Hi! Our inspection crews keep hiring small underwater robots for dams, quay walls and ship hulls, and they keep getting machines they can't repair on site. I want our own: a small tethered inspection vehicle with a camera and lights, flown from shore or a small boat. We'd build about 50 a year, partly for our own crews and partly to sell to others like them. I'd like the vehicle to cost us no more than €8,000 to build, without tether and console.

It has to work at 200 m, all day, in salt and fresh water, from -5 to 45 °C, and hang still when nobody touches the sticks. Aim for 12 kg. It must pass through a 400 mm square hatch and be no more than 600 mm long and 300 mm tall. It should make headway at 1 m/s, turn on the spot and slide sideways along a wall without turning. The middle of the picture must stay clear from 60 degrees down to 60 degrees up. Crews will haul it out by its tether with a jerk, so count on 350 N straight up. If a propulsion unit dies, they must be able to swap it on the quay without opening anything that has to stay dry.

The console exists already: isolated 300 V DC, 500 W at most, with its own insulation monitor and stop button. The tether is 8.5 mm thick with two power cores, a coax and an aramid braid, and ends in a four-pin wet-mate plug for a 7/16-20 UNF bulkhead connector. We have the usual machine shop with sheet work, welding and a plastics corner, and suppliers for casting, moulding, printing, coating, springs, rubber and electronics.

## Design

## What 200 m and a jerked tether ask for

- **Pressure:** 200 m of sea water is 2.0 MPa.
- **Lift:** 350 N straight up, about 2.7 times the vehicle's weight.
- **Handling:** wet hands will grab an outer thruster. I allow 100 N on its nose.
- **Power:** 500 W must cover propulsion, lights, electronics and losses.
- **Rest:** weight must equal displacement, with the buoyancy high and the ballast low.

## Layout: a tube between two plates

| Choice | Taken | Rejected, and why |
|---|---|---|
| Dry space | Round tube, 108 mm outside, 3 mm wall | A square box: a clamped 102 mm panel, 6 mm thick, sees 0.31 × 2.0 × (102/6)² ≈ 180 MPa. The tube sees 2.0 × 54/3 = 36 MPa |
| Frame | 12 mm polypropylene decks | 4 mm aluminium weighs the same 10.8 kg/m², but sinks with 6.7 kg/m² where polypropylene floats with 1.5 |
| Level drive | Four thrusters at 30° to the long axis | At 45° they push 42 N ahead instead of 51 N |
| Shaft sealing | Two pressure lip seals | Magnetic couplings do not wear, but seven sets cost more and lengthen every pod |
| Float skins | Vacuum formed, one shape for bow and stern | An injection mould has only 100 skins a year to pay for it |

The hull's square end blocks hold the decks 116 mm apart. Six thrusters sit between the decks, foam above and ballast below. Overall it is 505 × 350 × 268 mm, over the bow guards and the lifting eye.

## Seven thrusters, one pod

Each 65 mm propeller is driven directly. At 0.11 N m and 3,400 rpm the shaft carries 0.11 × 356 = 39 W, and I expect 14.7 N of static thrust. The motor is rated for 0.11 N m, with 0.18 N m peak.

- Ahead: 4 × 14.7 × cos 30° = 51 N.
- Sideways: 4 × 14.7 × sin 30° = 29 N.
- Two vertical thrusters work in ducts through the upper deck.
- A lateral one on top adds about 13 N. It stands 100 mm above the hull's axis, so it is always mixed with the vertical pair, which takes up the roll.

At depth the outer seal carries 2.0 × π/4 × (15² − 5²) ≈ 310 N. A steel ring puts that on a step in the pod, so the inner seal isn't crushed. A wave washer seats the bearings with 36 N, against about 24 N of pull at the motor's peak torque (14.7 × 0.18/0.11).

Each outer pod stands on two 20 × 5 mm aluminium struts, which pass through slots in the decks.

The vertical pods' nylon vanes would not take a 100 N hand, so bars keep it off from above and below:

- **Above:** three crossing bars, 70 mm long and 2 mm wide, share the hand. At 3 mm deep they would see 100/3 × 70/4/(2 × 3²/6) ≈ 194 MPa, and sintered nylon breaks at about 45. The ducts' bars are 12 mm deep and see 12 MPa.
- **Below:** a 70 mm opening would let a hand through to the blades, so the lower deck has 9 mm slots there. One 3 mm bar between them, 84 mm long, sees 100 × 84/8/(3 × 12²/6) ≈ 15 MPa, about half of what polypropylene bears.
- **Lateral thruster:** its front bars are ribbed to the pod's sleeve. Behind the propeller the mount's screws leave room for little more than 3 mm, so that grille is 316 steel: 194 MPa before its rings help, against 205 at yield. That isn't enough to call it strong: a hand off the centre loads the bars unevenly, and two of them end on a free bar over the mount's foot. Wider bars have to be worked out.

## Keeping the hull dry and cool

The tube's seal bores leave 2.5 mm of wall: 2.0 × 54/2.5 = 43 MPa. Ignoring the support of its ends, the 3 mm wall buckles at 69,000/3.56 × (3/52.5)³ = 3.6 MPa. A 2 mm wall would give 1.0 MPa on the same basis. Two O-rings at each end are squeezed 20%.

A bought converter makes 24 V. It sits on an aluminium tray whose four shoes press soft pads on the wet tube. The pads offer about 5,000 mm² at 1.6 mm and 3 W/m K, so 58 W costs 6 K across them.

## Looking up past the deck

The camera tilts about the dome's centre, so the dome distorts evenly. Two equal 32-tooth gears link it to a micro servo. Some 50 g at 20 mm needs 0.01 N m; the servo is rated for 0.06. The decks are notched at the bow. Their edge stands 18 mm ahead of the dome's centre and 58 mm from its axis, so the picture's middle is clear to about 73° each way.

## Hanging still in two waters

Foam cores for 300 m fill the float. Under the lower deck, 14 steel trim weights of 0.42 N each (in water) slide fore and aft. Fresh water takes 12.8 × 0.025 × 9.81 ≈ 3.1 N of lift away, so seven weights come off.

## Materials and processes at 50 a year

| Pieces | Material | Process | What it asks of the shape |
|---|---|---|---|
| Decks | PP | Routed | Flat plate, cut from its faces, edge holes drilled |
| Corner posts, side walls | PP | Laser cut, bent hot | Constant thickness, one bend axis |
| Float skins, belly | ASA | Vacuum formed | Draft of 5° and 23°, round edges |
| Float cores | Subsea foam | Routed | Flat underside, no undercuts |
| End blocks, face plate, tray | 6061-T6 | Milled | Tool access from a few sides |
| Hull tube, pods, caps, lamp parts | 6061-T6 | Turned | Features round one axis |
| Shafts | 316 | Turned, ground, chromed | Stepped diameters |
| Propellers, ducts, lateral mount, camera mounts | PA12 | Sintered | No tools; play at fits |
| Struts | 6061-T6 | Sawn flat bar | Constant section |
| Gears | Acetal | Hobbed | Open tooth ends |
| Guards; lateral grille, ballast and trim plates | 316 | Bent rod; laser cut | One plane; flat outlines |

Motors, bearings, seals, connectors, dome, servo, camera, converter and fasteners are bought.

## Leads, assembly and the quay

Every thruster and lamp lead ends in a moulded elbow plug, mated dry under the end blocks. Lead openings are at least 18 mm wide to pass the 16 mm plug. The tether pulls on a grip shackled to the eye. Its slack tail runs through a clip to the stern connector.

1. Build and leak-test thrusters and lamps.
2. Fit camera and dome to the bow block, and the tray with its boards to the stern block. Close the tube between them; a blind-mate plug joins the bow's wires. Test under vacuum.
3. Screw the lamps and the hull to the lower deck, then add side walls and outer thrusters.
4. Fit the upper deck with its three thrusters, then posts and guards.
5. Add floats, plug in the leads, add ballast and belly, trim, and connect the tether.

To swap an outer thruster, take off one float half and one belly half, unplug it and undo two screws. The vertical ones sit behind the side walls, so there I plan on lifting the upper deck. The lateral one comes off the top with its mount, on four screws. The dry hull stays shut either way. For work on the boards, the stern block draws out aft with the tray.

## Check against the brief

| Target | Verdict |
|---|---|
| 200 m | To be tested. The shaft seals have the lowest rating: 25 bar against 20 |
| 12 kg | Missed: 12.8 litres × 1.025 = 13.1 kg to float level in the sea. For 12 kg, 1.1 kg and 1.1 litres must go together, and I see no cheap way. Can you accept 13.1 kg, plus what the changes below add? |
| Hatch, length, height | Met: 350 × 268 mm through the hatch, 505 mm long |
| 500 W | To be tested: at rated load the vehicle takes 7 × 60 + 10 + 14 + 40 lost = 484 W, and the tether's loss comes on top. In a sprint the motors draw 4.8 A each, 7 × 24 × 4.8 ≈ 806 W on all seven, so the controller must cap them; the cap has to be set with the tether's loss known |
| 1 m/s | To be tested; I expect 1.2 m/s. With caged propellers at 200 m, where seal drag leaves 13 N of the 14.7, it is 1.2 × √(0.9 × 13/14.7) ≈ 1.07 m/s, less the cages' own drag. The tether's drag isn't in this: at 1 m/s each metre across the flow takes 0.5 × 1,025 × 1.2 × 0.0085 ≈ 5 N. How much tether the thrusters can pull at that speed, or what thrust they lack, is still to be calculated |
| Turn and slide sideways | To be tested; 29 N from the level four, 26 N once caged |
| View ±60° | Met: picture's middle clear to about 73° |
| 350 N lift | To be tested. Across the duct openings the deck sees 24,300/(139 × 12²/6) ≈ 7 MPa; eye bolt and shackle are rated for 120 kg |
| -5 to 45 °C, all day | To be tested. Slots at the stern let the decks grow; I expect the converter's base about 18 K above the water |
| Salt and fresh water, hanging still | To be tested in a tank, once trimmed anew. Cages and wet-mate plugs add weight, and in fresh water only 7 × 0.42 ≈ 2.9 N of trim weights is left to take off; beyond that the float needs more foam |
| Swap on the quay | Met for the hull, which stays shut, but missed at the plugs. The dry-mated plugs must be wiped dry before they are parted, and the vertical pair is slow. The thruster leads need wet-mate plugs; their room under the end blocks and in the lead openings has to be worked out |
| Console and tether | Met: 300 V converter, four-pin 7/16-20 connector, grip for 8.5 mm |
| €8,000 | Not costed; I owe you a priced parts list before release. Lip seals, one float tool and seven equal pods serve it; wet-mate plugs and cages will cost more |

Weak spots, of which the first two stay open:

- Shaft seals wear. They change from outside, behind a circlip, but a run at 20 bar and full speed must first show that they last all day, and how often to change them. If they don't, the pods need other seals.
- The four outer propellers have no guards. Only the vertical and lateral ones have grilles. Each outer one needs a cage that no finger passes, at about a tenth of its thrust. Still to be worked out: the side wall leaves only 6.5 mm beyond the blade tips, the cage must come out with its thruster, and its bars and fixings must take a 100 N hand.
- The servo can tilt to 90°, but near the ends the deck fills the picture.
- The lateral thruster alone would heel the vehicle about 20° (13 N × 100 mm against 128 N × 28 mm).

## Bare blades, and plugs that fear a wet quay

The model that follows has neither the cages nor the wet-mate thruster plugs yet. It is not released until cages and grilles have held 100 N, the shaft seals have lasted their run at 20 bar, the thruster plugs can be parted wet and the parts list is priced. The weight waits for your answer, and for the new trim.

design.py (build123d, millimetres) builds the pieces and their assembly, and ends with product, the parts list, where each made piece names the folder of its shop programs. Its other words: bodies: what moves as one, the first standing still; joins: how the copies of a body hold; joints: a tree, each at 0 in the pose drawn; couples: gears, screws, belts and cables; cables: drawn only; order: each copy with the way it comes from, and how far; show: about six seconds of the product at work; slack: loose by nature, but captive; yearly: how many are made in a year; spec: the ratings, loads, sizes and flows of such a product; drives: what moves each axis; balances: it walks, flies, swims or balances. Part 1 of 4:

FILE: design.py
"""Tethered underwater inspection ROV: two decks round a pressure hull, seven thrusters, two lamps and a tilting camera under a dome.
The bow is at -x, port at -y."""

import functools
import math

from build123d import *


# ---- Levels
BELLY_H, DECK_T, GAP = 38, 12, 116
Z_FLOOR = BELLY_H + DECK_T
Z_ROOF = Z_FLOOR + GAP
Z_TOP = Z_ROOF + DECK_T
Z_AXIS = Z_FLOOR + GAP / 2

# ---- Decks
DECK_X, DECK_Y, CORNER_R, DECK_EDGE_R = 242, 175, 104, 3  # half length, half beam, corner, edge
NOTCH_X, NOTCH_Y, HORN_R = 220, 44, 8  # a notch at each end, with flanks at 45 degrees
WAIST_X, WAIST_RUN, WAIST_Y, WAIST_R = 35, 42, 167, 80
CORNER_X, CORNER_Y = DECK_X - CORNER_R, DECK_Y - CORNER_R
DECK_WINDOW = [(62, 14, 8), (154, 14, 8), (154, 64, 8), (62, 113, 8)]  # saves weight and passes the leads
LEAD_WINDOW, KEEL_WINDOW = (40, 82, 6), (96, 100, 8)  # under the bow's connectors, and under the hull
STERN_SLOT = (90, 88, 6)  # open aft, so that the stern block draws out between the decks with its connectors and the boards
HULL_SCREW_X, HULL_SCREW_Y, HULL_SLOT = 183, 53, 2  # slots at the stern let the decks grow with heat
SINK = {3: (10, 4.4), 5: (10.5, 4), 8: (25, 4)}  # counterbores in the decks, by thread: diameter, depth
DECK_WASHER = (3.2, 9, 0.8)  # spreads an M3 head on the plastic
PLUG_WAY_W, PLUG_WAY_L, PLUG_WAY_R = 18, 26, 4  # a hole that passes a lead with its moulded elbow plug
RELIEF_D = 4  # in the corners of the posts' rebates

# ---- Corner posts, side walls and guards
POST_T, POST_W, POST_ANGLE, POST_PLAY = 5, 84, 49, 0.3
POST_FLARE = [(POST_W / 2, GAP / 2, 0), (27.5, 53, 18), (18.5, 0, 190)]  # the blank's edge, from a deck to the waist
POST_MID_R = CORNER_R - POST_T / 2
POST_SCREW_ANGLE, POST_HOLE, PILOT_D, PILOT_DEPTH = 16.5, 4.2, 2.6, 16
WALL_T, WALL_END, WALL_ANGLE, WALL_R, WALL_GROOVE, WALL_PLAY = 3, (172, 67), 28, 45, 3.3, 0.3
WALL_H = GAP + 2 * (WALL_GROOVE - WALL_PLAY)
WALL_APEX = WALL_END[1] + WALL_END[0] * math.tan(math.radians(WALL_ANGLE))
MOUSEHOLE_AT, MOUSEHOLE_W, MOUSEHOLE_H = 55, PLUG_WAY_W, 21  # passes a thruster's lead with its plug; measured from the wall's end and edge
GUARD_D, GUARD_Y, GUARD_ANGLE, GUARD_IN, GUARD_OUT, GUARD_KNEE, GUARD_KNEE_R, GUARD_HOLE = 5, 59, 45, 18, 2.5, 42, 8, 5.2
GUARD_PIN_AT, GUARD_PIN, GUARD_PIN_L, GUARD_PIN_HOLE = 11, (2.5, 0.45), 10, 2.6  # a set screw across deck and leg: a guard lifts the vehicle, and comes off for the dome
GUARD_X, GUARD_Z = NOTCH_X + GUARD_Y - NOTCH_Y, (GAP + DECK_T) / 2
GUARD_R = (GUARD_Z - GUARD_KNEE_R * (1 - math.cos(math.radians(GUARD_KNEE)))) / math.cos(math.radians(GUARD_KNEE))

# ---- Float and belly, a bow half and a stern half each
SKIN_T, SKIN_INSET, RIM_GAP, FLOAT_DRAFT, FLOAT_EDGE_R, BOND = 2.1, 6, 0.15, 5, 9, 0.2
FLOAT_PILLAR, BELLY_PILLAR, BALLAST_T, BALLAST_PILLAR, PILLAR_STUD, PILLAR_THREAD = 35, 18, 3, 10, 8, 7  # stock standoffs and plate
SKIN_X, SKIN_Y, SKIN_R = DECK_X - SKIN_INSET, DECK_Y - SKIN_INSET, CORNER_R - SKIN_INSET
RIDGE_Y, RIDGE_H, RIDGE_R, VALLEY_Y, VALLEY_H, VALLEY_R, EAVE_H = 116, 61, 66, 34, FLOAT_PILLAR + SKIN_T, 60, 24
FLOAT_PLAN = [(66, 0, 25), (42, 52, 30), (80, SKIN_Y, 18), (SKIN_X, SKIN_Y, SKIN_R), (SKIN_X, 62, 17), (204, 30, 25)]
BELLY_DRAFT, BELLY_EDGE_R, BILGE_Y, BILGE_R, CHINE_H = 23, 12, 112, 70, 17
KEEL_Y, KEEL_RUN, KEEL_DEPTH, KEEL_R = 14, 16, BELLY_H - BELLY_PILLAR - BALLAST_T - BALLAST_PILLAR - SKIN_T, 16  # a channel that sinks the screw heads
BELLY_PLAN = [(36, 52, 40), (52, SKIN_Y, 26), (SKIN_X - 6, SKIN_Y, SKIN_R - 4), (SKIN_X - 6, 62, 45), (NOTCH_X - 3, 30, 30)]
PILLAR_X, PILLAR_AF, SKIN_HOLE, CORE_HOLE = (92, 150), 8, 6.5, 11
SKIN_WASHER, SKIN_WASHER_FITTED = (5.3, 12, 1), 0.85  # rubber, so that the screws do not crack the skins
DRAIN_D, DRAINS = 8, [(x, s * 75) for x in (85, 175) for s in (-1, 1)]
PILLAR_MID = sum(PILLAR_X) / 2
BALLAST_L, BALLAST_W, BALLAST_R = 80, 140, 6  # carries the trim weights
TRIM_L, TRIM_W, TRIM_T, TRIM_R, TRIM_SLIDE, TRIM_Y = 60, 54, 2, 4, 30, 50  # 0.42 N each in water; they slide fore and aft
# So trimmed, with its cables and 0.49 kg in each core, it weighs 13.1 kg and displaces 12.8 litres: 0.2 N light in the sea, level within a degree, and its buoyancy 28 over its weight.
# Seven weights come off for fresh water, and seven more for 0.3 kg of payload.
TRIM_STACKS = [3, 3, 4, 4]  # port bow, starboard bow, port stern, starboard stern; a stack takes five
CORE_Z, CORE_FOOT, AIR_HOLE_D = 3, 10, 5  # the gap under the foam floods and vents

# ---- Tether eye
EYE_X, EYE_POST_D, EYE_POST_H, EYE_FOOT_D, EYE_FOOT_H, EYE_THREAD_DEPTH = 44, 20, 58, 30, 4, 15
EYE_D, EYE_L, EYE_OUTER, EYE_INNER = 8, 12, 27, 15
EYE_COLLAR = [(17, 0), (17, 3), (12, 7.8)]  # the eye has no swivel: the vehicle's turns go into the long tether, and cannot wind its tail on the post
EYE_PIN, EYE_PIN_AT, EYE_PIN_HOLE = (4, 12), 9, (4.1, 5)  # keeps the post from turning on the deck
EYE_ANODE_Z, EYE_ANODE_SPOT, EYE_ANODE_THREAD = 29, (10, 1.5), 12
EYE_CENTRE, EYE_TURN, TETHER_DIP, TETHER_D = 18.5, 250, 17, 8.5
EYE_WIRE = (EYE_OUTER - EYE_INNER) / 2
SHACKLE_WIRE, SHACKLE_W, SHACKLE_L, SHACKLE_EYE, SHACKLE_PLAY = 4, 8, 16, 8, 0.1
THIMBLE_D, THIMBLE_W, THIMBLE_BORE, STRAND_D = 13, 5.5, 7, 4
SHACKLE_BOW = EYE_INNER / 2 - SHACKLE_PLAY + SHACKLE_W / 2  # along the pull from the ring's centre, as are the next two
SHACKLE_PIN = SHACKLE_BOW - SHACKLE_W / 2 + SHACKLE_L + SHACKLE_WIRE / 2
THIMBLE_AT = SHACKLE_PIN + (THIMBLE_BORE - SHACKLE_WIRE) / 2 - SHACKLE_PLAY
GRIP_ENDS, GRIP_D, GRIP_TAPER, GRIP_SIDE = (40, 115), 12, 25, 12.5  # the tether runs beside the shackle, and its slack tail past the ring
EYE_WASHER = (8.4, 24, 2)

# ---- Pressure hull; a block's z runs inward from its outer face, its y is up
HULL_X, BLOCK_W, BLOCK_L, BLOCK_R = 202, 120, 38, 3
TUBE_D, TUBE_WALL, SEAL_BORE, SEAL_BORE_L, LEAD_IN, TUBE_RAMP = 108, 3, 103, 18, (0.7, 2), 3  # the ramp rides onto the tray's pads
TUBE_L = 2 * (HULL_X - BLOCK_L)
SPIGOT_D, SPIGOT_L = SEAL_BORE - 0.16, 16  # H8/f7 once both are hard anodised
SPIGOT_END = BLOCK_L + SPIGOT_L
HULL_RING, HULL_GROOVE_D, HULL_GROOVE_W, HULL_GROOVES = (98, 2.5), 99, 3, (BLOCK_L + 2.5, BLOCK_L + 7)
# A wavy bonding spring lies on each spigot, on the dry side of the O-rings, and presses on bare metal: it joins tube and blocks to the earth and to the anodes.
BOND_GROOVE_D, BOND_GROOVE_Z, BOND_GROOVE_W, BOND_STRIP, BOND_WAVES, BOND_FREE = 100, BLOCK_L + 11.4, 2, (1.8, 0.2), 24, 1.8  # squeezed 0.3, for 4 N at each crest
BOW_BORE, STERN_BORE, STERN_WALL = 70, 92, 14
TIE_AT, TIE_D, TIE_L, TIE_DEPTH = (51, 37), 4, 381, 8
# A connector for each lead, from below, in two staggered rows: 26 between neighbours leaves 10 between their sleeves, which hang clear under the deck.
PORT_Z, PORT_STAGGER, PORT_PITCH, BOW_PORT_X, PORT_THREAD, PORT_DEPTH, PORT_BORE = 19, 10, 17, 13, (10, 1), 8, 5
OUTER_ROW, INNER_ROW = PORT_Z - PORT_STAGGER, PORT_Z + PORT_STAGGER
BOW_PORTS = [(s * x, z) for x, z in ((BOW_PORT_X, INNER_ROW), (BOW_PORT_X + PORT_PITCH, OUTER_ROW)) for s in (-1, 1)]
STERN_PORTS = [(k * PORT_PITCH, OUTER_ROW if k % 2 else INNER_ROW) for k in (2, -2, 1, -1, 0)]
BOW_WAY, STERN_WAY, WELL_Y, WELL_D, WELL_DEPTH = 46, 32, -34, 14, 7  # the ways for their wires; two wells in the stern wall meet the outer row's
PORT_AF, PORT_NUT, PORT_STUD, PORT_FLATS, PORT_BARREL, PORT_H = 14, 4, 6.5, (10, 6, 6), (12, 1.5), 19  # each is turned by its flats until its key aims the elbow, then locked on its O-ring by the nut
LEAD_PLUG_D, LEAD_PLUG_SLEEVE, LEAD_PLUG_NECK, LEAD_PLUG_AXIS, LEAD_PLUG_TAIL = 16, (13, 25), 10, 30.5, 14  # four turns lock the sleeve
ANODE, ANODE_THREAD, STERN_ANODES, BOW_ANODE = (5.5, 20, 8), 10, [(s * 49, 0) for s in (-1, 1)], (-25, 15)  # the stern's two threads also take a puller
SMALL_ANODE = (3.2, 9, 5)  # under one screw of each pod, and on the eye post, which the plastic frame cuts off from the hull's anodes
CONNECTOR_AT, CONNECTOR_THREAD = (0, 16), (11.11, 1.27)  # 7/16-20 UNF, as on micro wet-mate bulkhead connectors
CONNECTOR_HOLE, CONNECTOR_STUD, CONNECTOR_NUT = 11.3, 22, (17.5, 6)  # held by a nut from inside, so that its key is set with the elbow upright
CONNECTOR_RING, CONNECTOR_GROOVE_W, CONNECTOR_GROOVE_DEPTH = (12.5, 1.5), 2, 1.15  # seals it on the stern face, squeezed 23%
SENSOR_AT, VENT_AT, PLUG_THREAD = (-26, 20), (26, 20), (10, 1)
EARTH_AT, LUG_T = (17, 7), 0.8
# A lined P-clip on a standoff takes the pull of the tether's tail off its plug.
CLIP_D, CLIP_W, CLIP_T, CLIP_LINER, CLIP_LIP, CLIP_BEND, CLIP_HOLE, CLIP_END = 8, 12, 0.8, 1.5, 1.2, 1.5, 5.3, 18.5
CLIP_AT, CLIP_PILLAR, CLIP_LEGS, CLIP_WRAP = (-12.5, 52), 25, 1.8, 281
CLIP_R = CLIP_D / 2 + CLIP_LINER + CLIP_T
PLUG_AXIS, PLUG_TAIL = CLIP_PILLAR + CLIP_R, 28  # the tether plug's elbow, from the stern face

# ---- Dome and face plate
DOME_R, DOME_T, FLANGE_D, FLANGE_T = 39, 4, 90, 4
DOME_RING, DOME_GROOVE_W, DOME_GROOVE_DEPTH = (76, 2), 2.8, 1.5
FACE_W, FACE_H, FACE_T, FACE_R, FACE_OPENING, FACE_BEVEL = 118, 113, 8, 4, 79, 2
GASKET_T, GASKET_SQUEEZE, FACE_RECESS_D = 1, 0.2, 90.6
FACE_RECESS = FLANGE_T + GASKET_T - GASKET_SQUEEZE
FACE_SCREW_AT, FACE_SCREW_SINK, FACE_THREAD, FACE_DRILLED = (41, 50), (6.5, 3.4), 6.2, 7  # screwed from behind, into flat-bottomed holes

# ---- Thruster; z runs from the propeller's middle to the nose, the lead leaves at -y
POD_X, POD_Y, POD_ANGLE = 189, 104, 30
POD_D, TAIL_Z, TAIL_D, SHOULDER_Z, BAND_Z, NOSE_Z, TIP_Z = 35, 7, 18, 15, 71, 78, 100
NOSE_D, NOSE_TIP_R = 34, 3.5
SHAFT_D, SHAFT_END, SHAFT_THREAD_Z, COLLAR_D, COLLAR_STEP, ROTOR_BORE, SHAFT_WAIST_D = 5, -12.5, -4, 9.6, (8, 0.3), 7, 6.6
PROP_SEAT_D, JOURNAL_D = 4.5, 6  # the lips pass over the cross hole, and the tail bearing over their track, without touching
ROTOR_SEAT_D = ROTOR_BORE + 0.02  # H7/s6
SEAL_D, OUTER_SEAL_D, SEAL_W, SEAL_FLOOR, WEB_BORE = 12, 15, 3, 17.3, 5.6  # two pressure seals in a stepped seat; the web backs the inner one
SEAL_STEP_Z, SEAL_RING_W, SEAL_RING_BORE = 14.1, 1.7, 5.3  # a ring backs the outer seal, and sets its 310 N at 200 m on the step
CIRCLIP_Z, CIRCLIP_GROOVE, CIRCLIP_SLOT, CIRCLIP_T, CIRCLIP_B, CIRCLIP_LUG, CIRCLIP_GAP, CIRCLIP_HOLE = 8.2, 15.7, 1.1, 1, 2, 3.7, 4.2, 1.7  # DIN 472 15 x 1 keeps both seals in
BEARING_D, BEARING_W, NOSE_BEARING_Z = 16, 5, 59  # 625, on a k5 journal in an H7 seat
TAIL_BEARING_D, TAIL_SHOULDER_Z = 13, 18.5  # 686, fitted likewise
WAVE_OD, WAVE_ID, WAVE_T, WAVE_H, WAVE_FREE, WAVES = 12.8, 10.2, 0.2, 0.9, 2, 3.5  # two turns; it seats the nose bearing against the propeller's pull, as the water's pressure does
TAIL_BEARING_Z = TAIL_SHOULDER_Z + WAVE_H
CAVITY_Z, CAVITY_D, STATOR_D, STATOR_BORE, STACK_Z, STACK_L, END_TURNS, ROTOR_D = 24.5, 27, 28, 16.6, 28, 19, 3, 16
POD_THREAD, POD_RELIEF_Z, POD_THREAD_Z, POD_LAND_Z, POD_LAND_D = (30, 1), 56.2, 58.5, 65, 31
POD_RING, POD_GROOVE_D, POD_GROOVE_Z, POD_GROOVE_W = (28, 1.5), 28.6, 67.5, 2
STUD, STUD_L, NOSE_THREAD_DEPTH, SPANNER_R, SPANNER_D = (5, 0.8), 13, 14.5, 11, 3
NIPPLE_Z, NIPPLE_THREAD, NIPPLE_FACE, NIPPLE_SPOT, LEAD_D = 52, (6, 0.5), 16.6, 12, 4
NIPPLE_AF, NIPPLE_H, NIPPLE_L, NIPPLE_BORE, NIPPLE_CUP = 10, 10, 3, 3.3, (6.5, 7)  # the jacket ends in the cup's resin, and the cores go on
STRUT_Z, STRUT_T, STRUT_R, STRUT_SEAT, STRUT_PLAY, VANE_HOLE = 20, 5, 2, 16, 0.25, 3.2  # of the play a side, the pod's coats take 0.08, and the bar as sold and anodised up to 0.11
VANE_AT, VANE_LEAD_IN = STRUT_SEAT + STRUT_PLAY, (0.7, 2)  # sintered vanes and keys leave the same play over the seats' floors
STRUT_THREAD, STRUT_DRILLED = 6.5, 7.3  # flat-bottomed, 2.2 short of the bearing seat
STRUT_W, STRUT_SHIFT = 20, 3  # wide enough to bear a hand on the pod's nose, and set off from the propeller
STRUT_L = GAP / 2 + DECK_T - SINK[3][1] - STRUT_SEAT  # through the deck to its washer, so that the screw clamps metal
HUB_D, HUB_L, HUB_BORE, BLADES, PROP_PITCH = 14, 12, PROP_SEAT_D + 0.2, 4, 42
BLADE = [(5, 9.5, 3, 0), (10, 10.5, 2.7, 0), (15, 13.5, 2.3, 0.3), (20, 17.5, 2, 1.3), (25, 19, 1.8, 2.8), (29, 16, 1.6, 4.2), (31.5, 10.5, 1.4, 5.2), (32.5, 4, 1.2, 5.6)]  # radius, chord, thickness, skew
PIN_D, PIN_L, PIN_Z = 2, 10, 4.5
VERTICAL_Y, VERTICAL_Z = 104, 160
DUCT_BORE, DUCT_D, DUCT_BOTTOM, DUCT_BOSS, DUCT_EAR_T, DUCT_EAR, DUCT_SCREW_AT, VANE_W = 70, 76, 132, 41.5, 4, (100, 40, 6), (44, 14), 12
GRILLE_T, GRILLE_BAR, GRILLE_RINGS, GRILLE_SPOKES = 3, 2, (13, 24.5), 6  # gaps under 10 keep fingers and a slack tether off the blades
DUCT_RISE, MOUTH_RIB = 9, (28, 5)  # nylon bars need depth to bear a hand: the ducts' rise over the deck, and the lateral mount's are ribbed to its sleeve, out to a radius
INTAKE_SLOT, INTAKE_SPINE, INTAKE_ENDS = 9, 4, [(0, 42), (12, 40), (24, 33), (36, 15)]  # in the lower deck, under each vertical thruster: a slot's y and outer end, from the thruster's axis
LATERAL_H, PROP_SLOT, LATERAL_HOLE, LATERAL_HOLE_Z = 30, (44, 16, 4), (PLUG_WAY_W, PLUG_WAY_L, PLUG_WAY_R), NIPPLE_Z + 7
SLEEVE_BORE, SLEEVE_D, SLEEVE_ENDS, SLEEVE_BOSS, PEDESTAL_W = POD_D + 0.5, 40, (10, 45), 22.5, 12
HOOP_D, HOOP_ENDS, HOOP_EAR_AT, HOOP_EAR_D, SMALL_PILOT = 78, (-15, 9), 40.5, 7, (2.3, 8)
MOUNT_T, MOUNT_FOOT, MOUNT_HOLES = 5, [(36, -29, 5), (36, -6, 6), (28, 2, 6), (28, 59, 5)], [(s * x, z) for x, z in ((30.5, -23), (22, 53)) for s in (-1, 1)]

# ---- Lamp; z runs aft from the bezel's face
LAMP_X, LAMP_Y, LAMP_Z = 245, 93, Z_FLOOR + 1
BEZEL_D, BEZEL_L, BEZEL_LIP, APERTURE = 26, 10, 1.5, 17
LAMP_D, LAMP_L, LAMP_THREAD, LAMP_ROOM, LAMP_FLOOR, LAMP_STUD, LAMP_STUD_L, LAMP_LEAD_D = 24, 26, (22, 1), 13.2, 17, (12, 1), 8, 3.5
GLASS_D, GLASS_T, LAMP_RING, LAMP_STEP = 19.6, 3, (15, 1.5), 1.15
HOLDER_L, HOLDER_FLAT, HOLDER_SCREW_Z, HOLDER_SCREW_Y, LAMP_LEAD_SLOT = 22, 7.5, 15, 6, (PLUG_WAY_L, PLUG_WAY_W, PLUG_WAY_R)
LAMP_CUP_D, LAMP_CUP_L = 8, 12  # in the stud, filled while the front is still open

# ---- Camera head, about the dome's centre
MODULE, TEETH, BACKLASH, GEAR_T, GEAR_Y, GEAR_SCREW_AT, GEAR_SCREW_SINK, GEAR_PILOT = 1, 32, 0.08, 4, 20.5, 9, 2, 1.6
SERVO_X = MODULE * TEETH
CAMERA_W, CAMERA_FRONT, CAMERA_BACK, CAMERA_HOLES, CAMERA_LEAD_Y = 26, 3, 10, 10.5, -4
CRADLE_T, CHEEK_IN, CHEEK_R, ARM_IN, ARM_OUT, ARM_R, ARM_ROOT = 3, 13.5, 5.5, 25, 29.4, 5, 14
BUSH_D, BUSH_L, BUSH_FLANGE, BUSH_T, BUSH_SEAT = 5.5, 4, 9.5, 0.75, 5.7  # bonded with the pivots in them, so that they stand in line however the nylon has shrunk
PIVOT_D, PIVOT_BORE, PIVOT_LENGTHS, PIVOT_NECK, PIVOT_THREAD, INSERT_D, INSERT_L = 4, 4.05, (10, 6), 1.5, 7, 4, 6
BRACKET_D, BRACKET_T, BRACKET_PILOT, BRACKET_SCREW_R, BRACKET_SCREWS = 94, 4, 2, 42, (90, 200, 340)
SERVO_Y, SERVO_CASE, SERVO_EARS, SERVO_EAR_T, SERVO_HOLES, SERVO_NEAR = 6.7, (22.8, 12.2, 15.9, 6.8), 32.3, 2.5, (-19.2, 8.6), 6.1
SPLINE_D, SPLINE_TEETH, SPLINE_TOP, SERVO_COLLAR, GEAR_HUB_D, GEAR_HUB_L, GEAR_WEB = 4.8, 21, 13.8, 10.8, 9, 2.7, 1.5

# ---- Electronics tray, about the hull's centre
TRAY_W, TRAY_UNDER, TRAY_TOP, TRAY_FRONT, TRAY_THREAD = 68, -6, 0, -118, 7
WING_X, WING_L, WING_ROOT_R, SHOE_R, SHOE_Y, SHOE_Z = (-20, 88), 64, 8, 49.4, 42, -20  # two wings a side end in shoes that follow the tube's bore; cables pass between them
SHOE_PAD_T, SHOE_PAD_EDGE = 2, 0.5  # the tube squeezes each shoe's pad to 1.6
TRAY_BACK, FOOT_T, FOOT_Z = HULL_X - STERN_WALL, 6, -22
FOOT_SCREWS, END_SCREWS, END_THREAD = [(y, -16) for y in (-20, 0, 20)], [(y, (TRAY_UNDER + TRAY_TOP) / 2) for y in (-20, 20)], 9.5
DISC_D, DISC_T, DISC_WINDOW = 101.4, 4, [(-34, 12, 5), (34, 12, 5), (20, 40, 8), (-20, 40, 8)]
# The bow's wires end in a plug on the camera bracket, which finds its socket on the tray's disc as the hull is closed.
MATE_Z, MATE_NOSE, MATE_NOSE_L, MATE_WALL, MATE_FLANGE, MATE_SCREW_Y = -23, (40, 9), 8, 2, (63, 13, 3), 27.5
MATE_BOSS, PLUG_FLANGE_T, PLUG_BACK, SOCKET_FLANGE_T, SOCKET_BACK = 6, 3, 5, 4, 10
BOARD_T, BOARD_W, BOARD_R, BOARD_HOLE, STANDOFF = 1.6, 64, 3, 3.2, 6
DRIVER_L, DRIVER_X, DRIVER_HOLES = 250, 26, [(x, s * 27) for x in (-120, -75, -15, 45, 106) for s in (-1, 1)]
CHANNELS, CHIP_Y, PHASE_SOCKET_Y = [30 * (k - 3) for k in range(7)], -8, -22
DRIVER_INLET, DRIVER_OUTLET, DRIVER_HEADER = (111, -9.4), (-45, 24), (-118.5, 0)
INLET_PITCH, INLET_PINS, INLET_AXIS = 7.2, -3, 4.2  # a right-angle XT60, plugged from the port side, forward of the stern spigot
RIB_L, RIB_W, RIB_R, PAD_T, PAD_FITTED = 204, 20, 3, 1.5, 1.25  # a rib under the tray meets the board behind its seven chips, through a soft pad
LAMP_SOCKETS = [(-104, s * 24) for s in (1, -1)]
CONTROL_L, CONTROL_X, CONTROL_HOLES = 100, -64, [(x, s * 27) for x in (-38, 45) for s in (-1, 1)]
CONTROL_SOCKETS = {"supply": (44, 12), "depth": (44, -1), "modem": (44, -14), "camera": (-44, 12), "ethernet": (-36, 15), "servo": (-44, -4), "drivers": (-11, -25)}
MODEM, MODEM_X, MODEM_HOLES = (46, 40), 15, [(x, s * 16) for x in (-19, 19) for s in (-1, 1)]
CONVERTER, CONVERTER_AT, CONVERTER_HOLES = (95, 36, 9.4), (92.5, -6.5), [(x, s * 14) for x in (-43, 43) for s in (-1, 1)]  # both its terminals lie open to a driver, forward of the spigot
FUSE_BLOCK, FUSE_AT, FUSE_HOLES = (44, 12, 7), (112, 21), [(-18, 0), (18, 0)]
CONVERTER_ENDS, FUSE_ENDS, UNIT_EAR_T, TERMINAL_H = 43, 9, 7, 13

PITCH = {2: 0.4, 3: 0.5, 4: 0.7, 5: 0.8, 8: 1.25}
CLEAR = {2: 2.4, 3: 3.4, 4: 4.5, 5: 5.5, 8: 9}
MIN, MAX = (Align.CENTER, Align.CENTER, Align.MIN), (Align.CENTER, Align.CENTER, Align.MAX)
SIDES = (-1, 1)
QUARTERS = [(sx, sy) for sx in SIDES for sy in SIDES]


# ---------------------------------------------------------------- Shared shapes and features
def polar(r, degrees):
    return r * math.cos(math.radians(degrees)), r * math.sin(math.radians(degrees))


def facing(at, way, x=None):
    """A place whose z points that way."""
    return Plane(at, x_dir=x, z_dir=way).location


def four(x, y):
    return [(sx * x, sy * y) for sx, sy in QUARTERS]


def outline(corners, plane=Plane.XY):
    """A face through corners (x, y) or (x, y, radius)."""
    turn = sum(a[0] * b[1] - b[0] * a[1] for a, b in zip(corners, corners[1:] + corners[:1]))
    with BuildSketch(plane) as face:
        Polygon(*[c[:2] for c in (corners if turn > 0 else corners[::-1])], align=None)
        for x, y, r in (c for c in corners if len(c) > 2 and c[2]):
            fillet(face.vertices().sort_by_distance((x, y, 0))[0], r)
    return face.sketch


def both_sides(half):
    """Corners on +y, followed by their mirror images."""
    return half + [(x, -y, r) for x, y, r in half[::-1] if y]


def inset(sketch, by):
    return Face(sketch.faces()[0].outer_wire().offset_2d(-by)) if by else sketch.faces()[0]


def turn(profile, mode=Mode.ADD):
    """Revolves a profile of (diameter, z) about z, closed to the axis."""
    ends = [(0, z) for d, z in (profile[-1], profile[0]) if d]
    revolve(outline([(d / 2, z) for d, z in profile] + ends, Plane.XZ), Axis.Z, mode=mode)


def groove(inner, outer, z, width):
    revolve(outline([(inner / 2, z), (outer / 2, z), (outer / 2, z + width), (inner / 2, z + width)], Plane.XZ), Axis.Z, mode=Mode.SUBTRACT)


def bore(d, depth):
    Cylinder(d / 2, depth, align=MAX, mode=Mode.SUBTRACT)


def tapped(d, depth, pitch=None):
    """A blind thread, drilled two and a half pitches deeper."""
    pitch = pitch or PITCH[d]
    bore(d, depth)
    bore(d - pitch, depth + 2.5 * pitch)


def cut(sketch, z, depth):
    extrude(Pos(0, 0, z) * sketch, depth, dir=(0, 0, -1), mode=Mode.SUBTRACT)


def pads(places, length, width, r):
    with BuildSketch() as faces:
        with Locations(*places):
            SlotOverall(length, width) if 2 * r == width else RectangleRounded(length, width, r)
    return faces.sketch


def socket(across, z, depth):
    with BuildSketch() as hexagon:
        RegularPolygon(across / 2, 6, major_radius=False)
    cut(hexagon.sketch, z, depth)


def hexagon(across, z, height):
    with BuildSketch(Plane.XY.offset(z)) as face:
        RegularPolygon(across / 2, 6, major_radius=False)
    extrude(face.sketch, height)


# ---------------------------------------------------------------- Where the units sit
UP = Vector(0, 0, 1)
POD_WAYS = [Vector(-sx * polar(1, POD_ANGLE)[0], sy * polar(1, POD_ANGLE)[1], 0) for sx, sy in QUARTERS]
LEVEL_PODS = [facing((sx * POD_X, sy * POD_Y, Z_AXIS), way, UP.cross(way)) for (sx, sy), way in zip(QUARTERS, POD_WAYS)]
VERTICAL_PODS = [facing((0, s * VERTICAL_Y, VERTICAL_Z), -UP, (0, -1, 0)) for s in SIDES]
LATERAL_POD = facing((0, STRUT_Z, Z_TOP + LATERAL_H), (0, -1, 0), (1, 0, 0))
PODS = LEVEL_PODS + VERTICAL_PODS + [LATERAL_POD]
POD_NAMES = ["port bow", "starboard bow", "port stern", "starboard stern", "port vertical", "starboard vertical", "lateral"]
RIGHT_HANDED, BLADE_ANGLES = [1, 2, 5, 6], [20, 6, 34, 50, 45, 45, 10]
ROTORS = [pod * Rot(0, 0, angle) for pod, angle in zip(PODS, BLADE_ANGLES)]
STRUT_FEET = [Pos(sx * POD_X + way.X * STRUT_Z, sy * POD_Y + way.Y * STRUT_Z) * Rot(0, 0, math.degrees(math.atan2(way.Y, way.X))) for (sx, sy), way in zip(QUARTERS, POD_WAYS)]
CORNERS = [Pos(sx * CORNER_X, sy * CORNER_Y) * Rot(0, 0, math.degrees(math.atan2(sy * polar(1, POST_ANGLE)[1], sx * polar(1, POST_ANGLE)[0]))) for sx, sy in QUARTERS]
POST_SCREWS = [corner * Rot(0, 0, s * POST_SCREW_ANGLE) * facing((CORNER_R, 0, 0), (1, 0, 0)) for corner in CORNERS for s in SIDES]
GUARDS = [Pos(-GUARD_X, s * GUARD_Y) * Rot(0, 0, 180 + s * GUARD_ANGLE) for s in SIDES]
HALVES = [Rot(0, 0, 180), Rot(0, 0, 0)]
PILLARS = [(s * x, 0) for s in SIDES for x in PILLAR_X]
BOW, STERN = (facing((s * HULL_X, 0, Z_AXIS), (-s, 0, 0), (0, -s, 0)) for s in SIDES)
LAMPS = [facing((-LAMP_X, s * LAMP_Y, LAMP_Z), (1, 0, 0), (0, 1, 0)) for s in SIDES]
LAMP_SCREWS = [(-LAMP_X + LAMP_L + HOLDER_SCREW_Z, s * LAMP_Y + k * HOLDER_SCREW_Y) for s, k in QUARTERS]
DUCT_SCREWS = [(x, s * VERTICAL_Y + y) for s in SIDES for x, y in four(*DUCT_SCREW_AT)]
MOUNT_SCREWS = [(x, STRUT_Z - z) for x, z in MOUNT_HOLES]
HEAD, HULL = Pos(-HULL_X, 0, Z_AXIS), Pos(0, 0, Z_AXIS)
SERVO = HEAD * facing((SERVO_X, SERVO_Y, 0), (0, 1, 0), (0, 0, -1))
DRIVER = HULL * Pos(DRIVER_X, 0, TRAY_UNDER - STANDOFF) * Rot(180, 0, 0)
CONTROL, MODEM_PLACE = (HULL * Pos(x, 0, TRAY_TOP + STANDOFF) for x in (CONTROL_X, MODEM_X))
BOARD_POSTS = [place * Pos(*at) for place, holes in ((DRIVER, DRIVER_HOLES), (CONTROL, CONTROL_HOLES), (MODEM_PLACE, MODEM_HOLES)) for at in holes]
UNIT_SCREWS = [(at[0] + x, at[1] + y) for at, holes in ((CONVERTER_AT, CONVERTER_HOLES), (FUSE_AT, FUSE_HOLES)) for x, y in holes]
TRAY_TAPS = [HULL.inverse() * post * Pos(0, 0, -STANDOFF) for post in BOARD_POSTS] + [Pos(x, y, TRAY_TOP) for x, y in UNIT_SCREWS]


def port(x, z):
    """A connector's seat under a block."""
    return facing((x, -GAP / 2, z), (0, -1, 0), (1, 0, 0))


PORTS = [end * port(*at) for end, ports in ((BOW, BOW_PORTS[:2]), (STERN, STERN_PORTS), (BOW, BOW_PORTS[2:])) for at in ports]  # of the seven thrusters, then the two lamps


# ---------------------------------------------------------------- Frame
def deck_plan():
    end = [(NOTCH_X, NOTCH_Y, HORN_R), (DECK_X, NOTCH_Y + DECK_X - NOTCH_X, HORN_R), (DECK_X, DECK_Y, CORNER_R), (WAIST_X + WAIST_RUN, DECK_Y, WAIST_R), (WAIST_X, WAIST_Y, WAIST_R)]
    return outline(both_sides(end + [(-x, y, r) for x, y, r in end[::-1]]))


REBATE_ANGLE = math.degrees((POST_W / 2 + POST_PLAY) / POST_MID_R)
RELIEFS = [(corner * Pos(*polar(CORNER_R - POST_T, s * REBATE_ANGLE))).position for corner in CORNERS for s in SIDES]


def deck_recesses(lower):
    """A rebate for each post and, on the lower deck, a slot for each lamp and one for the stern block's leads."""
    with BuildSketch() as rebate:
        Polygon((0, 0), polar(2 * CORNER_R, -REBATE_ANGLE), polar(2 * CORNER_R, REBATE_ANGLE), align=None)
        Circle(CORNER_R - POST_T, mode=Mode.SUBTRACT)
    with BuildSketch() as recesses:
        with Locations(*CORNERS):
            add(rebate.sketch)
        if lower:
            add(pads([(-LAMP_X, s * LAMP_Y) for s in SIDES], 2 * LAMP_L, BEZEL_D + 0.6, 2.5))
            add(pads([(HULL_X - PORT_Z + (STERN_SLOT[0] - LEAD_WINDOW[0]) / 2, 0)], *STERN_SLOT))
    return recesses.sketch


def wall_plan(width, longer=0):
    """The starboard wall from above; with longer, its groove."""
    (x, y), (c, s) = WALL_END, polar(1, WALL_ANGLE)
    x, y, tip = x + longer * c, y - longer * s, 1.6 if longer else 0
    side = lambda k: [(x + k * width / 2 * s, y + k * width / 2 * c, tip), (0, WALL_APEX + k * width / 2 / c, WALL_R + k * width / 2), (-x - k * width / 2 * s, y + k * width / 2 * c, tip)]
    return outline(side(1) + side(-1)[::-1])


def wall_grooves():
    return Sketch() + [half * wall_plan(WALL_T + 2 * WALL_PLAY, 2) for half in HALVES]


def deck_windows():
    return Sketch() + [outline([(sx * x, sy * y, r) for x, y, r in DECK_WINDOW]) for sx, sy in QUARTERS]


def strut_slots():
    return pads([foot * Pos(STRUT_SHIFT, 0) for foot in STRUT_FEET], STRUT_W + 2 * STRUT_PLAY, STRUT_T + 2 * STRUT_PLAY, STRUT_R + STRUT_PLAY)


def hull_slots(d):
    return pads([(HULL_SCREW_X, s * HULL_SCREW_Y) for s in SIDES], d + HULL_SLOT, d, d / 2)


def sunk_holes(m, places, z):
    """Screw holes through a deck, counterbored from its face at z."""
    with Locations(*[facing((x, y, z), UP if z else -UP) for x, y in places]):
        bore(CLEAR[m], DECK_T)
        bore(*SINK[m])


STRUT_HOLES, BOW_HOLES = [(f.position.X, f.position.Y) for f in STRUT_FEET], [(-HULL_SCREW_X, s * HULL_SCREW_Y) for s in SIDES]
POST_PILOTS = [Pos(0, 0, DECK_T / 2) * screw * Pos(0, 0, -POST_T) for screw in POST_SCREWS]
GUARD_SEATS = [guard * facing((0, 0, DECK_T / 2), (1, 0, 0)) for guard in GUARDS]
GUARD_PINS = [tuple((guard * Pos(-GUARD_PIN_AT, 0)).position)[:2] for guard in GUARDS]


def deck(inner, lower):
    """What both decks have; inner is the height of the face toward the hull."""
    outer = DECK_T - inner
    with BuildPart() as plate:
        extrude(deck_plan(), DECK_T, dir=UP)
        fillet(plate.edges().filter_by(Axis.Z, reverse=True), DECK_EDGE_R)
        cut(deck_recesses(lower), DECK_T, DECK_T)
        with Locations(*RELIEFS):
            Hole(RELIEF_D / 2)
        cut(deck_windows(), DECK_T, DECK_T)
        cut(wall_grooves(), inner or WALL_GROOVE, WALL_GROOVE)
        cut(strut_slots(), DECK_T, DECK_T)
        sunk_holes(3, STRUT_HOLES, outer)
        sunk_holes(5, BOW_HOLES, outer)
        sunk_holes(5, PILLARS, inner)
        cut(hull_slots(CLEAR[5]), DECK_T, DECK_T)
        cut(hull_slots(SINK[5][0]), outer or SINK[5][1], SINK[5][1])
        with Locations(*POST_PILOTS):
            bore(PILOT_D, PILOT_DEPTH)
        with Locations(*GUARD_SEATS):
            bore(GUARD_HOLE, GUARD_IN)
        with Locations(*GUARD_PINS):
            Hole(GUARD_PIN_HOLE / 2)
    return plate.part


def duct_openings(d):
    with BuildSketch() as openings:
        with Locations(*[(0, s * VERTICAL_Y) for s in SIDES]):
            Circle(d / 2)
    return openings.sketch


def intake_slots():
    """Rows of slots under the vertical thrusters, on both sides of a spine."""
    start = INTAKE_SPINE / 2
    with BuildSketch() as slots:
        for y, end in INTAKE_ENDS:
            with Locations(*[(sx * (start + end) / 2, sy * VERTICAL_Y + dy) for sx, sy in QUARTERS for dy in {y, -y}]):
                SlotOverall(end - start, INTAKE_SLOT)
    return slots.sketch


def lower_openings():
    lamp_leads = pads([(-LAMP_X + LAMP_L + HOLDER_L + PLUG_WAY_L / 2, s * LAMP_Y) for s in SIDES], *LAMP_LEAD_SLOT)
    return intake_slots() + pads([(PORT_Z - HULL_X, 0)], *LEAD_WINDOW) + pads([(0, 0)], *KEEL_WINDOW) + lamp_leads


def holder_pockets():
    return pads([(-LAMP_X + LAMP_L + HOLDER_L / 2, s * LAMP_Y) for s in SIDES], HOLDER_L + 6, LAMP_D + 0.4, 3)


HOLDER_DEPTH = Z_FLOOR - LAMP_Z + HOLDER_FLAT


def make_lower_deck():
    with BuildPart() as plate:
        add(deck(DECK_T, True))
        cut(lower_openings(), DECK_T, DECK_T)
        cut(holder_pockets(), DECK_T, HOLDER_DEPTH)
        with Locations(*LAMP_SCREWS):
            Hole(CLEAR[3] / 2)
    return plate.part


DUCT_PILOT = 10


def upper_openings():
    return duct_openings(DUCT_D + 0.6) + pads([(0, STRUT_Z)], *PROP_SLOT) + pads([(0, STRUT_Z - LATERAL_HOLE_Z)], *LATERAL_HOLE)


def make_upper_deck():
    with BuildPart() as plate:
        add(deck(0, False))
        cut(upper_openings(), DECK_T, DECK_T)
        sunk_holes(8, [(EYE_X, 0)], 0)
        with Locations((EYE_X + EYE_PIN_AT, 0)):
            Hole(EYE_PIN[0] / 2)
        with Locations(*[facing((x, y, 0), -UP) for x, y in DUCT_SCREWS], *[(x, y, DECK_T) for x, y in MOUNT_SCREWS]):
            bore(PILOT_D, DUCT_PILOT)
    return plate.part


def post_blank():
    quarter = [(POST_W / 2, GAP / 2 + DECK_T, 0), *POST_FLARE]
    side = quarter + [(x, -z, r) for x, z, r in quarter[-2::-1]]
    return outline(side + [(-x, z, r) for x, z, r in side[::-1]])


def make_corner_post():
    """Bent about the deck's corner; its cut edges stay square to the sheet."""
    flare = Wire([e for e in post_blank().edges() if e.center().X > 1 and abs(e.center().Y) < GAP / 2])
    edge = sorted((flare @ (k / 40) for k in range(41)), key=lambda p: p.Y)
    with BuildPart() as post:
        for reach in (CORNER_R - 20, CORNER_R + 2):
            side = [(reach * math.tan(p.X / POST_MID_R), p.Y) for p in edge]
            with BuildSketch(Plane.YZ.offset(reach)):
                with BuildLine():
                    Spline(*side)
                    Polyline(side[-1], (side[-1][0], GAP), (-side[-1][0], GAP), (-side[-1][0], side[-1][1]))
                    Spline(*[(-y, z) for y, z in side[::-1]])
                    Polyline((-side[0][0], side[0][1]), (-side[0][0], -GAP), (side[0][0], -GAP), side[0])
                make_face()
        loft(ruled=True)
        Cylinder(CORNER_R, GAP + 2 * DECK_T, rotation=(0, 0, 180), mode=Mode.INTERSECT)
        Cylinder(CORNER_R - POST_T, 2 * GAP, rotation=(0, 0, 180), mode=Mode.SUBTRACT)
        with Locations(*[Rot(0, 0, s * POST_SCREW_ANGLE) * facing((CORNER_R, 0, k * GUARD_Z), (1, 0, 0)) for s, k in QUARTERS]):
            bore(POST_HOLE, 2 * POST_T)
    return post.part


MOUSEHOLE_XY = (WALL_END[0] - polar(MOUSEHOLE_AT, WALL_ANGLE)[0], WALL_END[1] + polar(MOUSEHOLE_AT, WALL_ANGLE)[1])


def make_side_wall():
    c, s = polar(1, WALL_ANGLE)
    with BuildPart() as wall:
        extrude(wall_plan(WALL_T), WALL_H, dir=UP)
        for k in SIDES:
            with BuildSketch(Plane((k * MOUSEHOLE_XY[0], MOUSEHOLE_XY[1], 0), x_dir=UP, z_dir=(k * s, c, 0))):
                SlotOverall(2 * MOUSEHOLE_H, MOUSEHOLE_W)
            extrude(amount=WALL_T, both=True, mode=Mode.SUBTRACT)
    return wall.part


def make_guard():
    with BuildPart() as guard:
        with BuildLine(Plane.XZ) as path:
            leg = Line((1 - GUARD_IN, GUARD_Z), (GUARD_OUT, GUARD_Z))
            for r, angle in ((GUARD_KNEE_R, GUARD_KNEE), (GUARD_R, 180 - 2 * GUARD_KNEE), (GUARD_KNEE_R, GUARD_KNEE)):
                leg = JernArc(leg @ 1, leg % 1, r, -angle)
            Line(leg @ 1, (1 - GUARD_IN, -GUARD_Z))
        with BuildSketch(Plane((1 - GUARD_IN, 0, GUARD_Z), z_dir=(1, 0, 0))):
            Circle(GUARD_D / 2)
        sweep(path=path.line)
        chamfer(guard.edges().group_by(Axis.X)[0], 0.5)
        with Locations((-GUARD_PIN_AT, 0)):
            Hole(GUARD_PIN[0] / 2)
    return guard.part


def make_strut():
    """Goes in through a slot of the deck, so that a thruster comes out with the frame left whole."""
    with BuildPart() as blade:
        extrude(pads([(STRUT_SHIFT, 0)], STRUT_W, STRUT_T, STRUT_R), STRUT_L)
        Hole(CLEAR[3] / 2)
    return blade.part


EYE_POST = [(EYE_FOOT_D - 1, 0), (EYE_FOOT_D, 0.5), (EYE_FOOT_D, EYE_FOOT_H), (EYE_POST_D, EYE_FOOT_H + 5), (EYE_POST_D, EYE_POST_H - 0.5), (EYE_POST_D - 1, EYE_POST_H)]
EYE_PIN_SEAT, EYE_ANODE_SEAT = facing((EYE_PIN_AT, 0, 0), -UP), facing((0, EYE_ANODE_SPOT[1] - EYE_POST_D / 2, EYE_ANODE_Z), (0, -1, 0))


def make_eye_post():
    with BuildPart() as post:
        turn(EYE_POST)
        with Locations(Pos(0, 0, EYE_POST_H), Rot(180, 0, 0)):
            tapped(EYE_D, EYE_THREAD_DEPTH)
        with Locations(EYE_PIN_SEAT):
            bore(*EYE_PIN_HOLE)
        with Locations(EYE_ANODE_SEAT):
            Cylinder(EYE_ANODE_SPOT[0] / 2, EYE_ANODE_SPOT[1], align=MIN, mode=Mode.SUBTRACT)
            tapped(3, EYE_ANODE_THREAD)
    return post.part


# ---------------------------------------------------------------- Float and belly
FLOAT_SECTION = [(s * y, z, r) for s in SIDES for y, z, r in [(VALLEY_Y, VALLEY_H, VALLEY_R), (RIDGE_Y, RIDGE_H, RIDGE_R), (DECK_Y, EAVE_H, 0)][::s]]
BELLY_SECTION = [(s * y, z, r) for s in SIDES for y, z, r in [(KEEL_Y, BELLY_H - KEEL_DEPTH, KEEL_R), (KEEL_Y + KEEL_RUN, BELLY_H, KEEL_R), (BILGE_Y, BELLY_H, BILGE_R), (DECK_Y, CHINE_H, 0)][::s]]


def creases(part):
    """The sharp edges above the rim."""
    normals = {}
    for face in part.faces():
        for edge in face.edges():
            normals.setdefault(edge, []).append(face.normal_at(edge @ 0.5))
    return [edge for edge, (a, b) in normals.items() if (edge @ 0.5).Z > 1 and a.get_angle(b) > 2]


def shell_form(plan, section, lean, edge_r, under):
    """A float or belly half, so far under its outer face: the plan drawn up with draft, roofed by the section, the edge rounded."""
    roof = outline(section + [(DECK_Y + 20, -20), (-DECK_Y - 20, -20)], Plane.YZ)
    with BuildPart() as form:
        extrude(inset(outline(both_sides(plan)), under / math.cos(math.radians(lean))), max(z for _, z, _ in section) + 1, dir=UP)
        draft(form.faces().filter_by(lambda f: abs(f.normal_at().Z) < 0.5), Plane.XY, lean)
        extrude(inset(roof, under), DECK_X, dir=(1, 0, 0), mode=Mode.INTERSECT)
        fillet(creases(form.part), edge_r - under)
    return form.part


@functools.cache
def float_form(under=0):
    return shell_form(FLOAT_PLAN, FLOAT_SECTION, FLOAT_DRAFT, FLOAT_EDGE_R, under)


@functools.cache
def belly_form(under=0):
    return shell_form(BELLY_PLAN, BELLY_SECTION, BELLY_DRAFT, BELLY_EDGE_R, under)


def make_float_skin():
    with BuildPart() as skin:
        add(float_form())
        add(float_form(SKIN_T), mode=Mode.SUBTRACT)
        split(bisect_by=Plane.XY.offset(RIM_GAP))
        with Locations(*[(x, 0) for x in PILLAR_X]):
            Hole(SKIN_HOLE / 2)
        with Locations((PILLAR_MID, 0)):
            Hole(AIR_HOLE_D / 2)
    return skin.part


CORE_UNDER = SKIN_T + BOND
CORE_HOLES = [(x, 0) for x in (*PILLAR_X, PILLAR_MID)]


def core_plan(z):
    """The core's outline where its drafted wall passes the height z."""
    lean = math.radians(FLOAT_DRAFT)
    return inset(outline(both_sides(FLOAT_PLAN)), CORE_UNDER / math.cos(lean) + z * math.tan(lean))


def make_float_core():
    """Closed-cell PVC subsea foam, 250 kg/m3, made to work at 300 m and crushed at 500; its foot is left upright"""
    with BuildPart() as core:
        add(float_form(CORE_UNDER))
        extrude(Pos(0, 0, CORE_Z) * core_plan(CORE_Z + CORE_FOOT), RIDGE_H, dir=UP, mode=Mode.INTERSECT)
        with Locations(*CORE_HOLES):
            Hole(CORE_HOLE / 2)
    return core.part


def make_belly():
    with BuildPart() as skin:
        add(belly_form())
        add(belly_form(SKIN_T), mode=Mode.SUBTRACT)
        split(bisect_by=Plane.XY.offset(RIM_GAP))
        with Locations(*[(x, 0) for x in PILLAR_X]):
            Hole(SKIN_HOLE / 2)
        with Locations(*DRAINS):
            Hole(DRAIN_D / 2)
    return skin.part


TRIM_TAPS = [(PILLAR_MID, s * TRIM_Y) for s in SIDES]


def ballast_plan():
    with BuildSketch() as plan:
        with Locations((PILLAR_MID, 0)):
            RectangleRounded(BALLAST_L, BALLAST_W, BALLAST_R)
        with Locations(*[(x, 0) for x in PILLAR_X]):
            Circle(CLEAR[5] / 2, mode=Mode.SUBTRACT)
    return plan.sketch


def make_ballast():
    """Clamped between the standoffs, so that it stays when the belly comes off"""
    with BuildPart() as plate:
        extrude(ballast_plan(), BALLAST_T)
        with Locations(*TRIM_TAPS):
            Hole(5 / 2)
    return plate.part


def trim_plan():
    return pads([(0, 0)], TRIM_L, TRIM_W, TRIM_R) - pads([(0, 0)], TRIM_SLIDE + CLEAR[5], CLEAR[5], CLEAR[5] / 2)


def make_trim_weight():
    with BuildPart() as plate:
        extrude(trim_plan(), TRIM_T)
    return plate.part


# ---------------------------------------------------------------- Pressure hull
TUBE_MOUTH = [(SEAL_BORE + 2 * LEAD_IN[0], 0), (SEAL_BORE, LEAD_IN[1]), (SEAL_BORE, SEAL_BORE_L), (TUBE_D - 2 * TUBE_WALL, SEAL_BORE_L + TUBE_RAMP)]
SPIGOT = [(SPIGOT_D, BLOCK_L), (SPIGOT_D, SPIGOT_END - LEAD_IN[1]), (SPIGOT_D - 2 * LEAD_IN[0], SPIGOT_END)]
DECK_TAPS = [(s * HULL_SCREW_Y, HULL_X - HULL_SCREW_X) for s in SIDES]

BRACKET_TAPS = [polar(BRACKET_SCREW_R, a) for a in BRACKET_SCREWS]
BOW_ANODE_SEAT, STERN_ANODE_SEATS = facing((BLOCK_W / 2, *BOW_ANODE), (1, 0, 0)), [facing((x, y, 0), -UP) for x, y in STERN_ANODES]


def make_hull_tube():
    with BuildPart() as tube:
        Cylinder(TUBE_D / 2, TUBE_L, align=MIN)
        turn(TUBE_MOUTH + [(d, TUBE_L - z) for d, z in TUBE_MOUTH[::-1]], Mode.SUBTRACT)
    return tube.part


def block_bore(d, floor):
    return [(d, floor), (d, SPIGOT_END - 0.5), (d + 1, SPIGOT_END)]


def block(d, floor, ports, way_depth):
    """A square end block: it closes the tube on two O-rings and spaces the decks."""
    with BuildPart() as end:
        extrude(pads([(0, 0)], BLOCK_W, GAP, BLOCK_R), BLOCK_L)
        turn(SPIGOT)
        for z in HULL_GROOVES:
            groove(HULL_GROOVE_D, TUBE_D, z, HULL_GROOVE_W)
        groove(BOND_GROOVE_D, TUBE_D, BOND_GROOVE_Z, BOND_GROOVE_W)
        turn(block_bore(d, floor), Mode.SUBTRACT)
        with Locations(*[facing((x, s * GAP / 2, z), (0, s, 0)) for x, z in DECK_TAPS for s in SIDES]):
            tapped(5, 10)
        with Locations(*[port(*at) for at in ports]):
            tapped(PORT_THREAD[0], PORT_DEPTH, PORT_THREAD[1])
            bore(PORT_BORE, way_depth)
    return end.part


def make_bow_block():
    with BuildPart() as end:
        add(block(BOW_BORE, 0, BOW_PORTS, BOW_WAY))
        groove(DOME_RING[0], DOME_RING[0] + 2 * DOME_GROOVE_W, 0, DOME_GROOVE_DEPTH)
        with Locations(*[(x, y, BLOCK_L) for x, y in four(*FACE_SCREW_AT)]):
            bore(CLEAR[3], BLOCK_L)
            bore(*FACE_SCREW_SINK)
        with Locations(*[(x, y, BLOCK_L) for x, y in four(*TIE_AT)]):
            tapped(TIE_D, TIE_DEPTH + 1)
        with Locations(*[(x, y, SPIGOT_END) for x, y in BRACKET_TAPS]):
            tapped(3, 9)
        with Locations(BOW_ANODE_SEAT):
            tapped(5, ANODE_THREAD)
    return end.part


WELLS = [(x, WELL_Y) for x, z in STERN_PORTS if z == OUTER_ROW]


def make_stern_block():
    with BuildPart() as end:
        add(block(STERN_BORE, STERN_WALL, STERN_PORTS, STERN_WAY))
        with Locations(*[(x, y, STERN_WALL) for x, y in WELLS]):
            bore(WELL_D, WELL_DEPTH)
        with Locations(*four(*TIE_AT)):
            Hole(CLEAR[TIE_D] / 2)
        with Locations(CONNECTOR_AT):
            Hole(CONNECTOR_HOLE / 2)
        with Locations(SENSOR_AT, VENT_AT):
            Hole(PLUG_THREAD[0] / 2)
        with Locations(*[(y, z, STERN_WALL) for y, z in FOOT_SCREWS + [EARTH_AT]]):
            tapped(4, 8.5)
        with Locations(*STERN_ANODE_SEATS, facing((*CLIP_AT, 0), -UP)):
            tapped(5, ANODE_THREAD)
    return end.part


def make_bonding_spring():
    """An open ring of waved strip, drawn at its free height."""
    (width, t), step = BOND_STRIP, 60 / BOND_WAVES
    wave = (BOND_FREE - t) / 2
    inner, outer = ([polar(BOND_GROOVE_D / 2 + r + wave + polar(wave, BOND_WAVES * k * step)[0], k * step) for k in range(3, 6 * BOND_WAVES - 2)] for r in (0, t))
    with BuildPart() as spring:
        with BuildSketch():
            with BuildLine():
                for side in (inner, outer):
                    Spline(*side)
                for k in (0, -1):
                    Line(inner[k], outer[k])
            make_face()
        extrude(amount=width / 2, both=True)
    return spring.part


def make_face_plate():
    with BuildPart() as plate:
        extrude(pads([(0, 0)], FACE_W, FACE_H, FACE_R), FACE_T)
        turn([(FACE_RECESS_D, 0), (FACE_RECESS_D, FACE_RECESS), (FACE_OPENING, FACE_RECESS), (FACE_OPENING, FACE_T - FACE_BEVEL), (FACE_OPENING + 2 * FACE_BEVEL, FACE_T)], Mode.SUBTRACT)
        with Locations(*[facing((x, y, 0), -UP) for x, y in four(*FACE_SCREW_AT)]):
            bore(3, FACE_THREAD)
            bore(3 - PITCH[3], FACE_DRILLED)
    return plate.part


def make_dome_gasket():
    with BuildPart() as gasket:
        Cylinder(FLANGE_D / 2, GASKET_T, align=MIN)
        Hole(FACE_OPENING / 2)
    return gasket.part


def make_dome():
    with BuildPart() as dome:
        Sphere(DOME_R)
        split(bisect_by=Plane.XY)
        Cylinder(FLANGE_D / 2, FLANGE_T, align=MIN)
        Sphere(DOME_R - DOME_T, mode=Mode.SUBTRACT)
    return dome.part


# ---------------------------------------------------------------- Thruster
POD_OUTSIDE = [(TAIL_D, TAIL_Z), (POD_D, SHOULDER_Z), (POD_D, BAND_Z - 0.3), (POD_D - 0.6, BAND_Z)]
SEAL_RING_Z = SEAL_STEP_Z - SEAL_RING_W
SEAL_SEAT = [(OUTER_SEAL_D + 0.2, TAIL_Z), (OUTER_SEAL_D, TAIL_Z + 0.3), (OUTER_SEAL_D, SEAL_STEP_Z), (SEAL_D + 0.4, SEAL_STEP_Z), (SEAL_D, SEAL_STEP_Z + 0.5), (SEAL_D, SEAL_FLOOR), (WEB_BORE, SEAL_FLOOR)]
MOTOR_ROOM = [(WEB_BORE, TAIL_SHOULDER_Z), (TAIL_BEARING_D, TAIL_SHOULDER_Z), (TAIL_BEARING_D, CAVITY_Z - 0.5), (TAIL_BEARING_D + 1, CAVITY_Z), (CAVITY_D, CAVITY_Z), (CAVITY_D, STACK_Z), (STATOR_D, STACK_Z),
              (STATOR_D, POD_RELIEF_Z), (POD_THREAD[0], POD_RELIEF_Z), (POD_THREAD[0], POD_LAND_Z), (POD_LAND_D, POD_LAND_Z + 0.5), (POD_LAND_D, BAND_Z - 1.2), (POD_LAND_D + 0.8, BAND_Z)]
POD_RELIEF_D = POD_THREAD[0] + 0.3


def strut_seat():
    """Open toward the tail, so that the pod can slide in between two vanes or onto a key."""
    return pads([(0, STRUT_Z + STRUT_SHIFT - STRUT_W / 2)], STRUT_T + 2 * STRUT_PLAY, 2 * (STRUT_W + STRUT_PLAY), STRUT_R + STRUT_PLAY)


def make_pod():
    with BuildPart() as pod:
        turn(POD_OUTSIDE)
        turn(SEAL_SEAT + MOTOR_ROOM, Mode.SUBTRACT)
        groove(STATOR_D, POD_RELIEF_D, POD_RELIEF_Z, POD_THREAD_Z - POD_RELIEF_Z)
        groove(SEAL_D, CIRCLIP_GROOVE, CIRCLIP_Z, CIRCLIP_SLOT)
        for s in SIDES:
            extrude(Plane.XZ.offset(s * STRUT_SEAT) * strut_seat(), POD_D / 2, dir=(0, -s, 0), mode=Mode.SUBTRACT)
            with Locations(facing((0, s * STRUT_SEAT, STRUT_Z), (0, s, 0))):
                bore(3, STRUT_THREAD)
                bore(3 - PITCH[3], STRUT_DRILLED)
        with Locations(facing((0, -POD_D / 2, NIPPLE_Z), (0, -1, 0))):
            bore(NIPPLE_SPOT, POD_D / 2 - NIPPLE_FACE)
            bore(NIPPLE_THREAD[0], POD_D / 4)
    return pod.part


PLUG_D, CAP_RELIEF, STUD_RELIEF = POD_LAND_D - 0.14, (28.4, POD_LAND_Z - 1, 2), (3.8, NOSE_Z, 2)  # 0.06 of play once both are hard anodised
CAP_SPIGOT = [(POD_THREAD[0] - 1.4, POD_THREAD_Z), (POD_THREAD[0], POD_THREAD_Z + 0.7), (POD_THREAD[0], POD_LAND_Z + 1), (PLUG_D, POD_LAND_Z + 1.8), (PLUG_D, BAND_Z), (POD_D - 0.6, BAND_Z), (POD_D, BAND_Z + 0.3)]
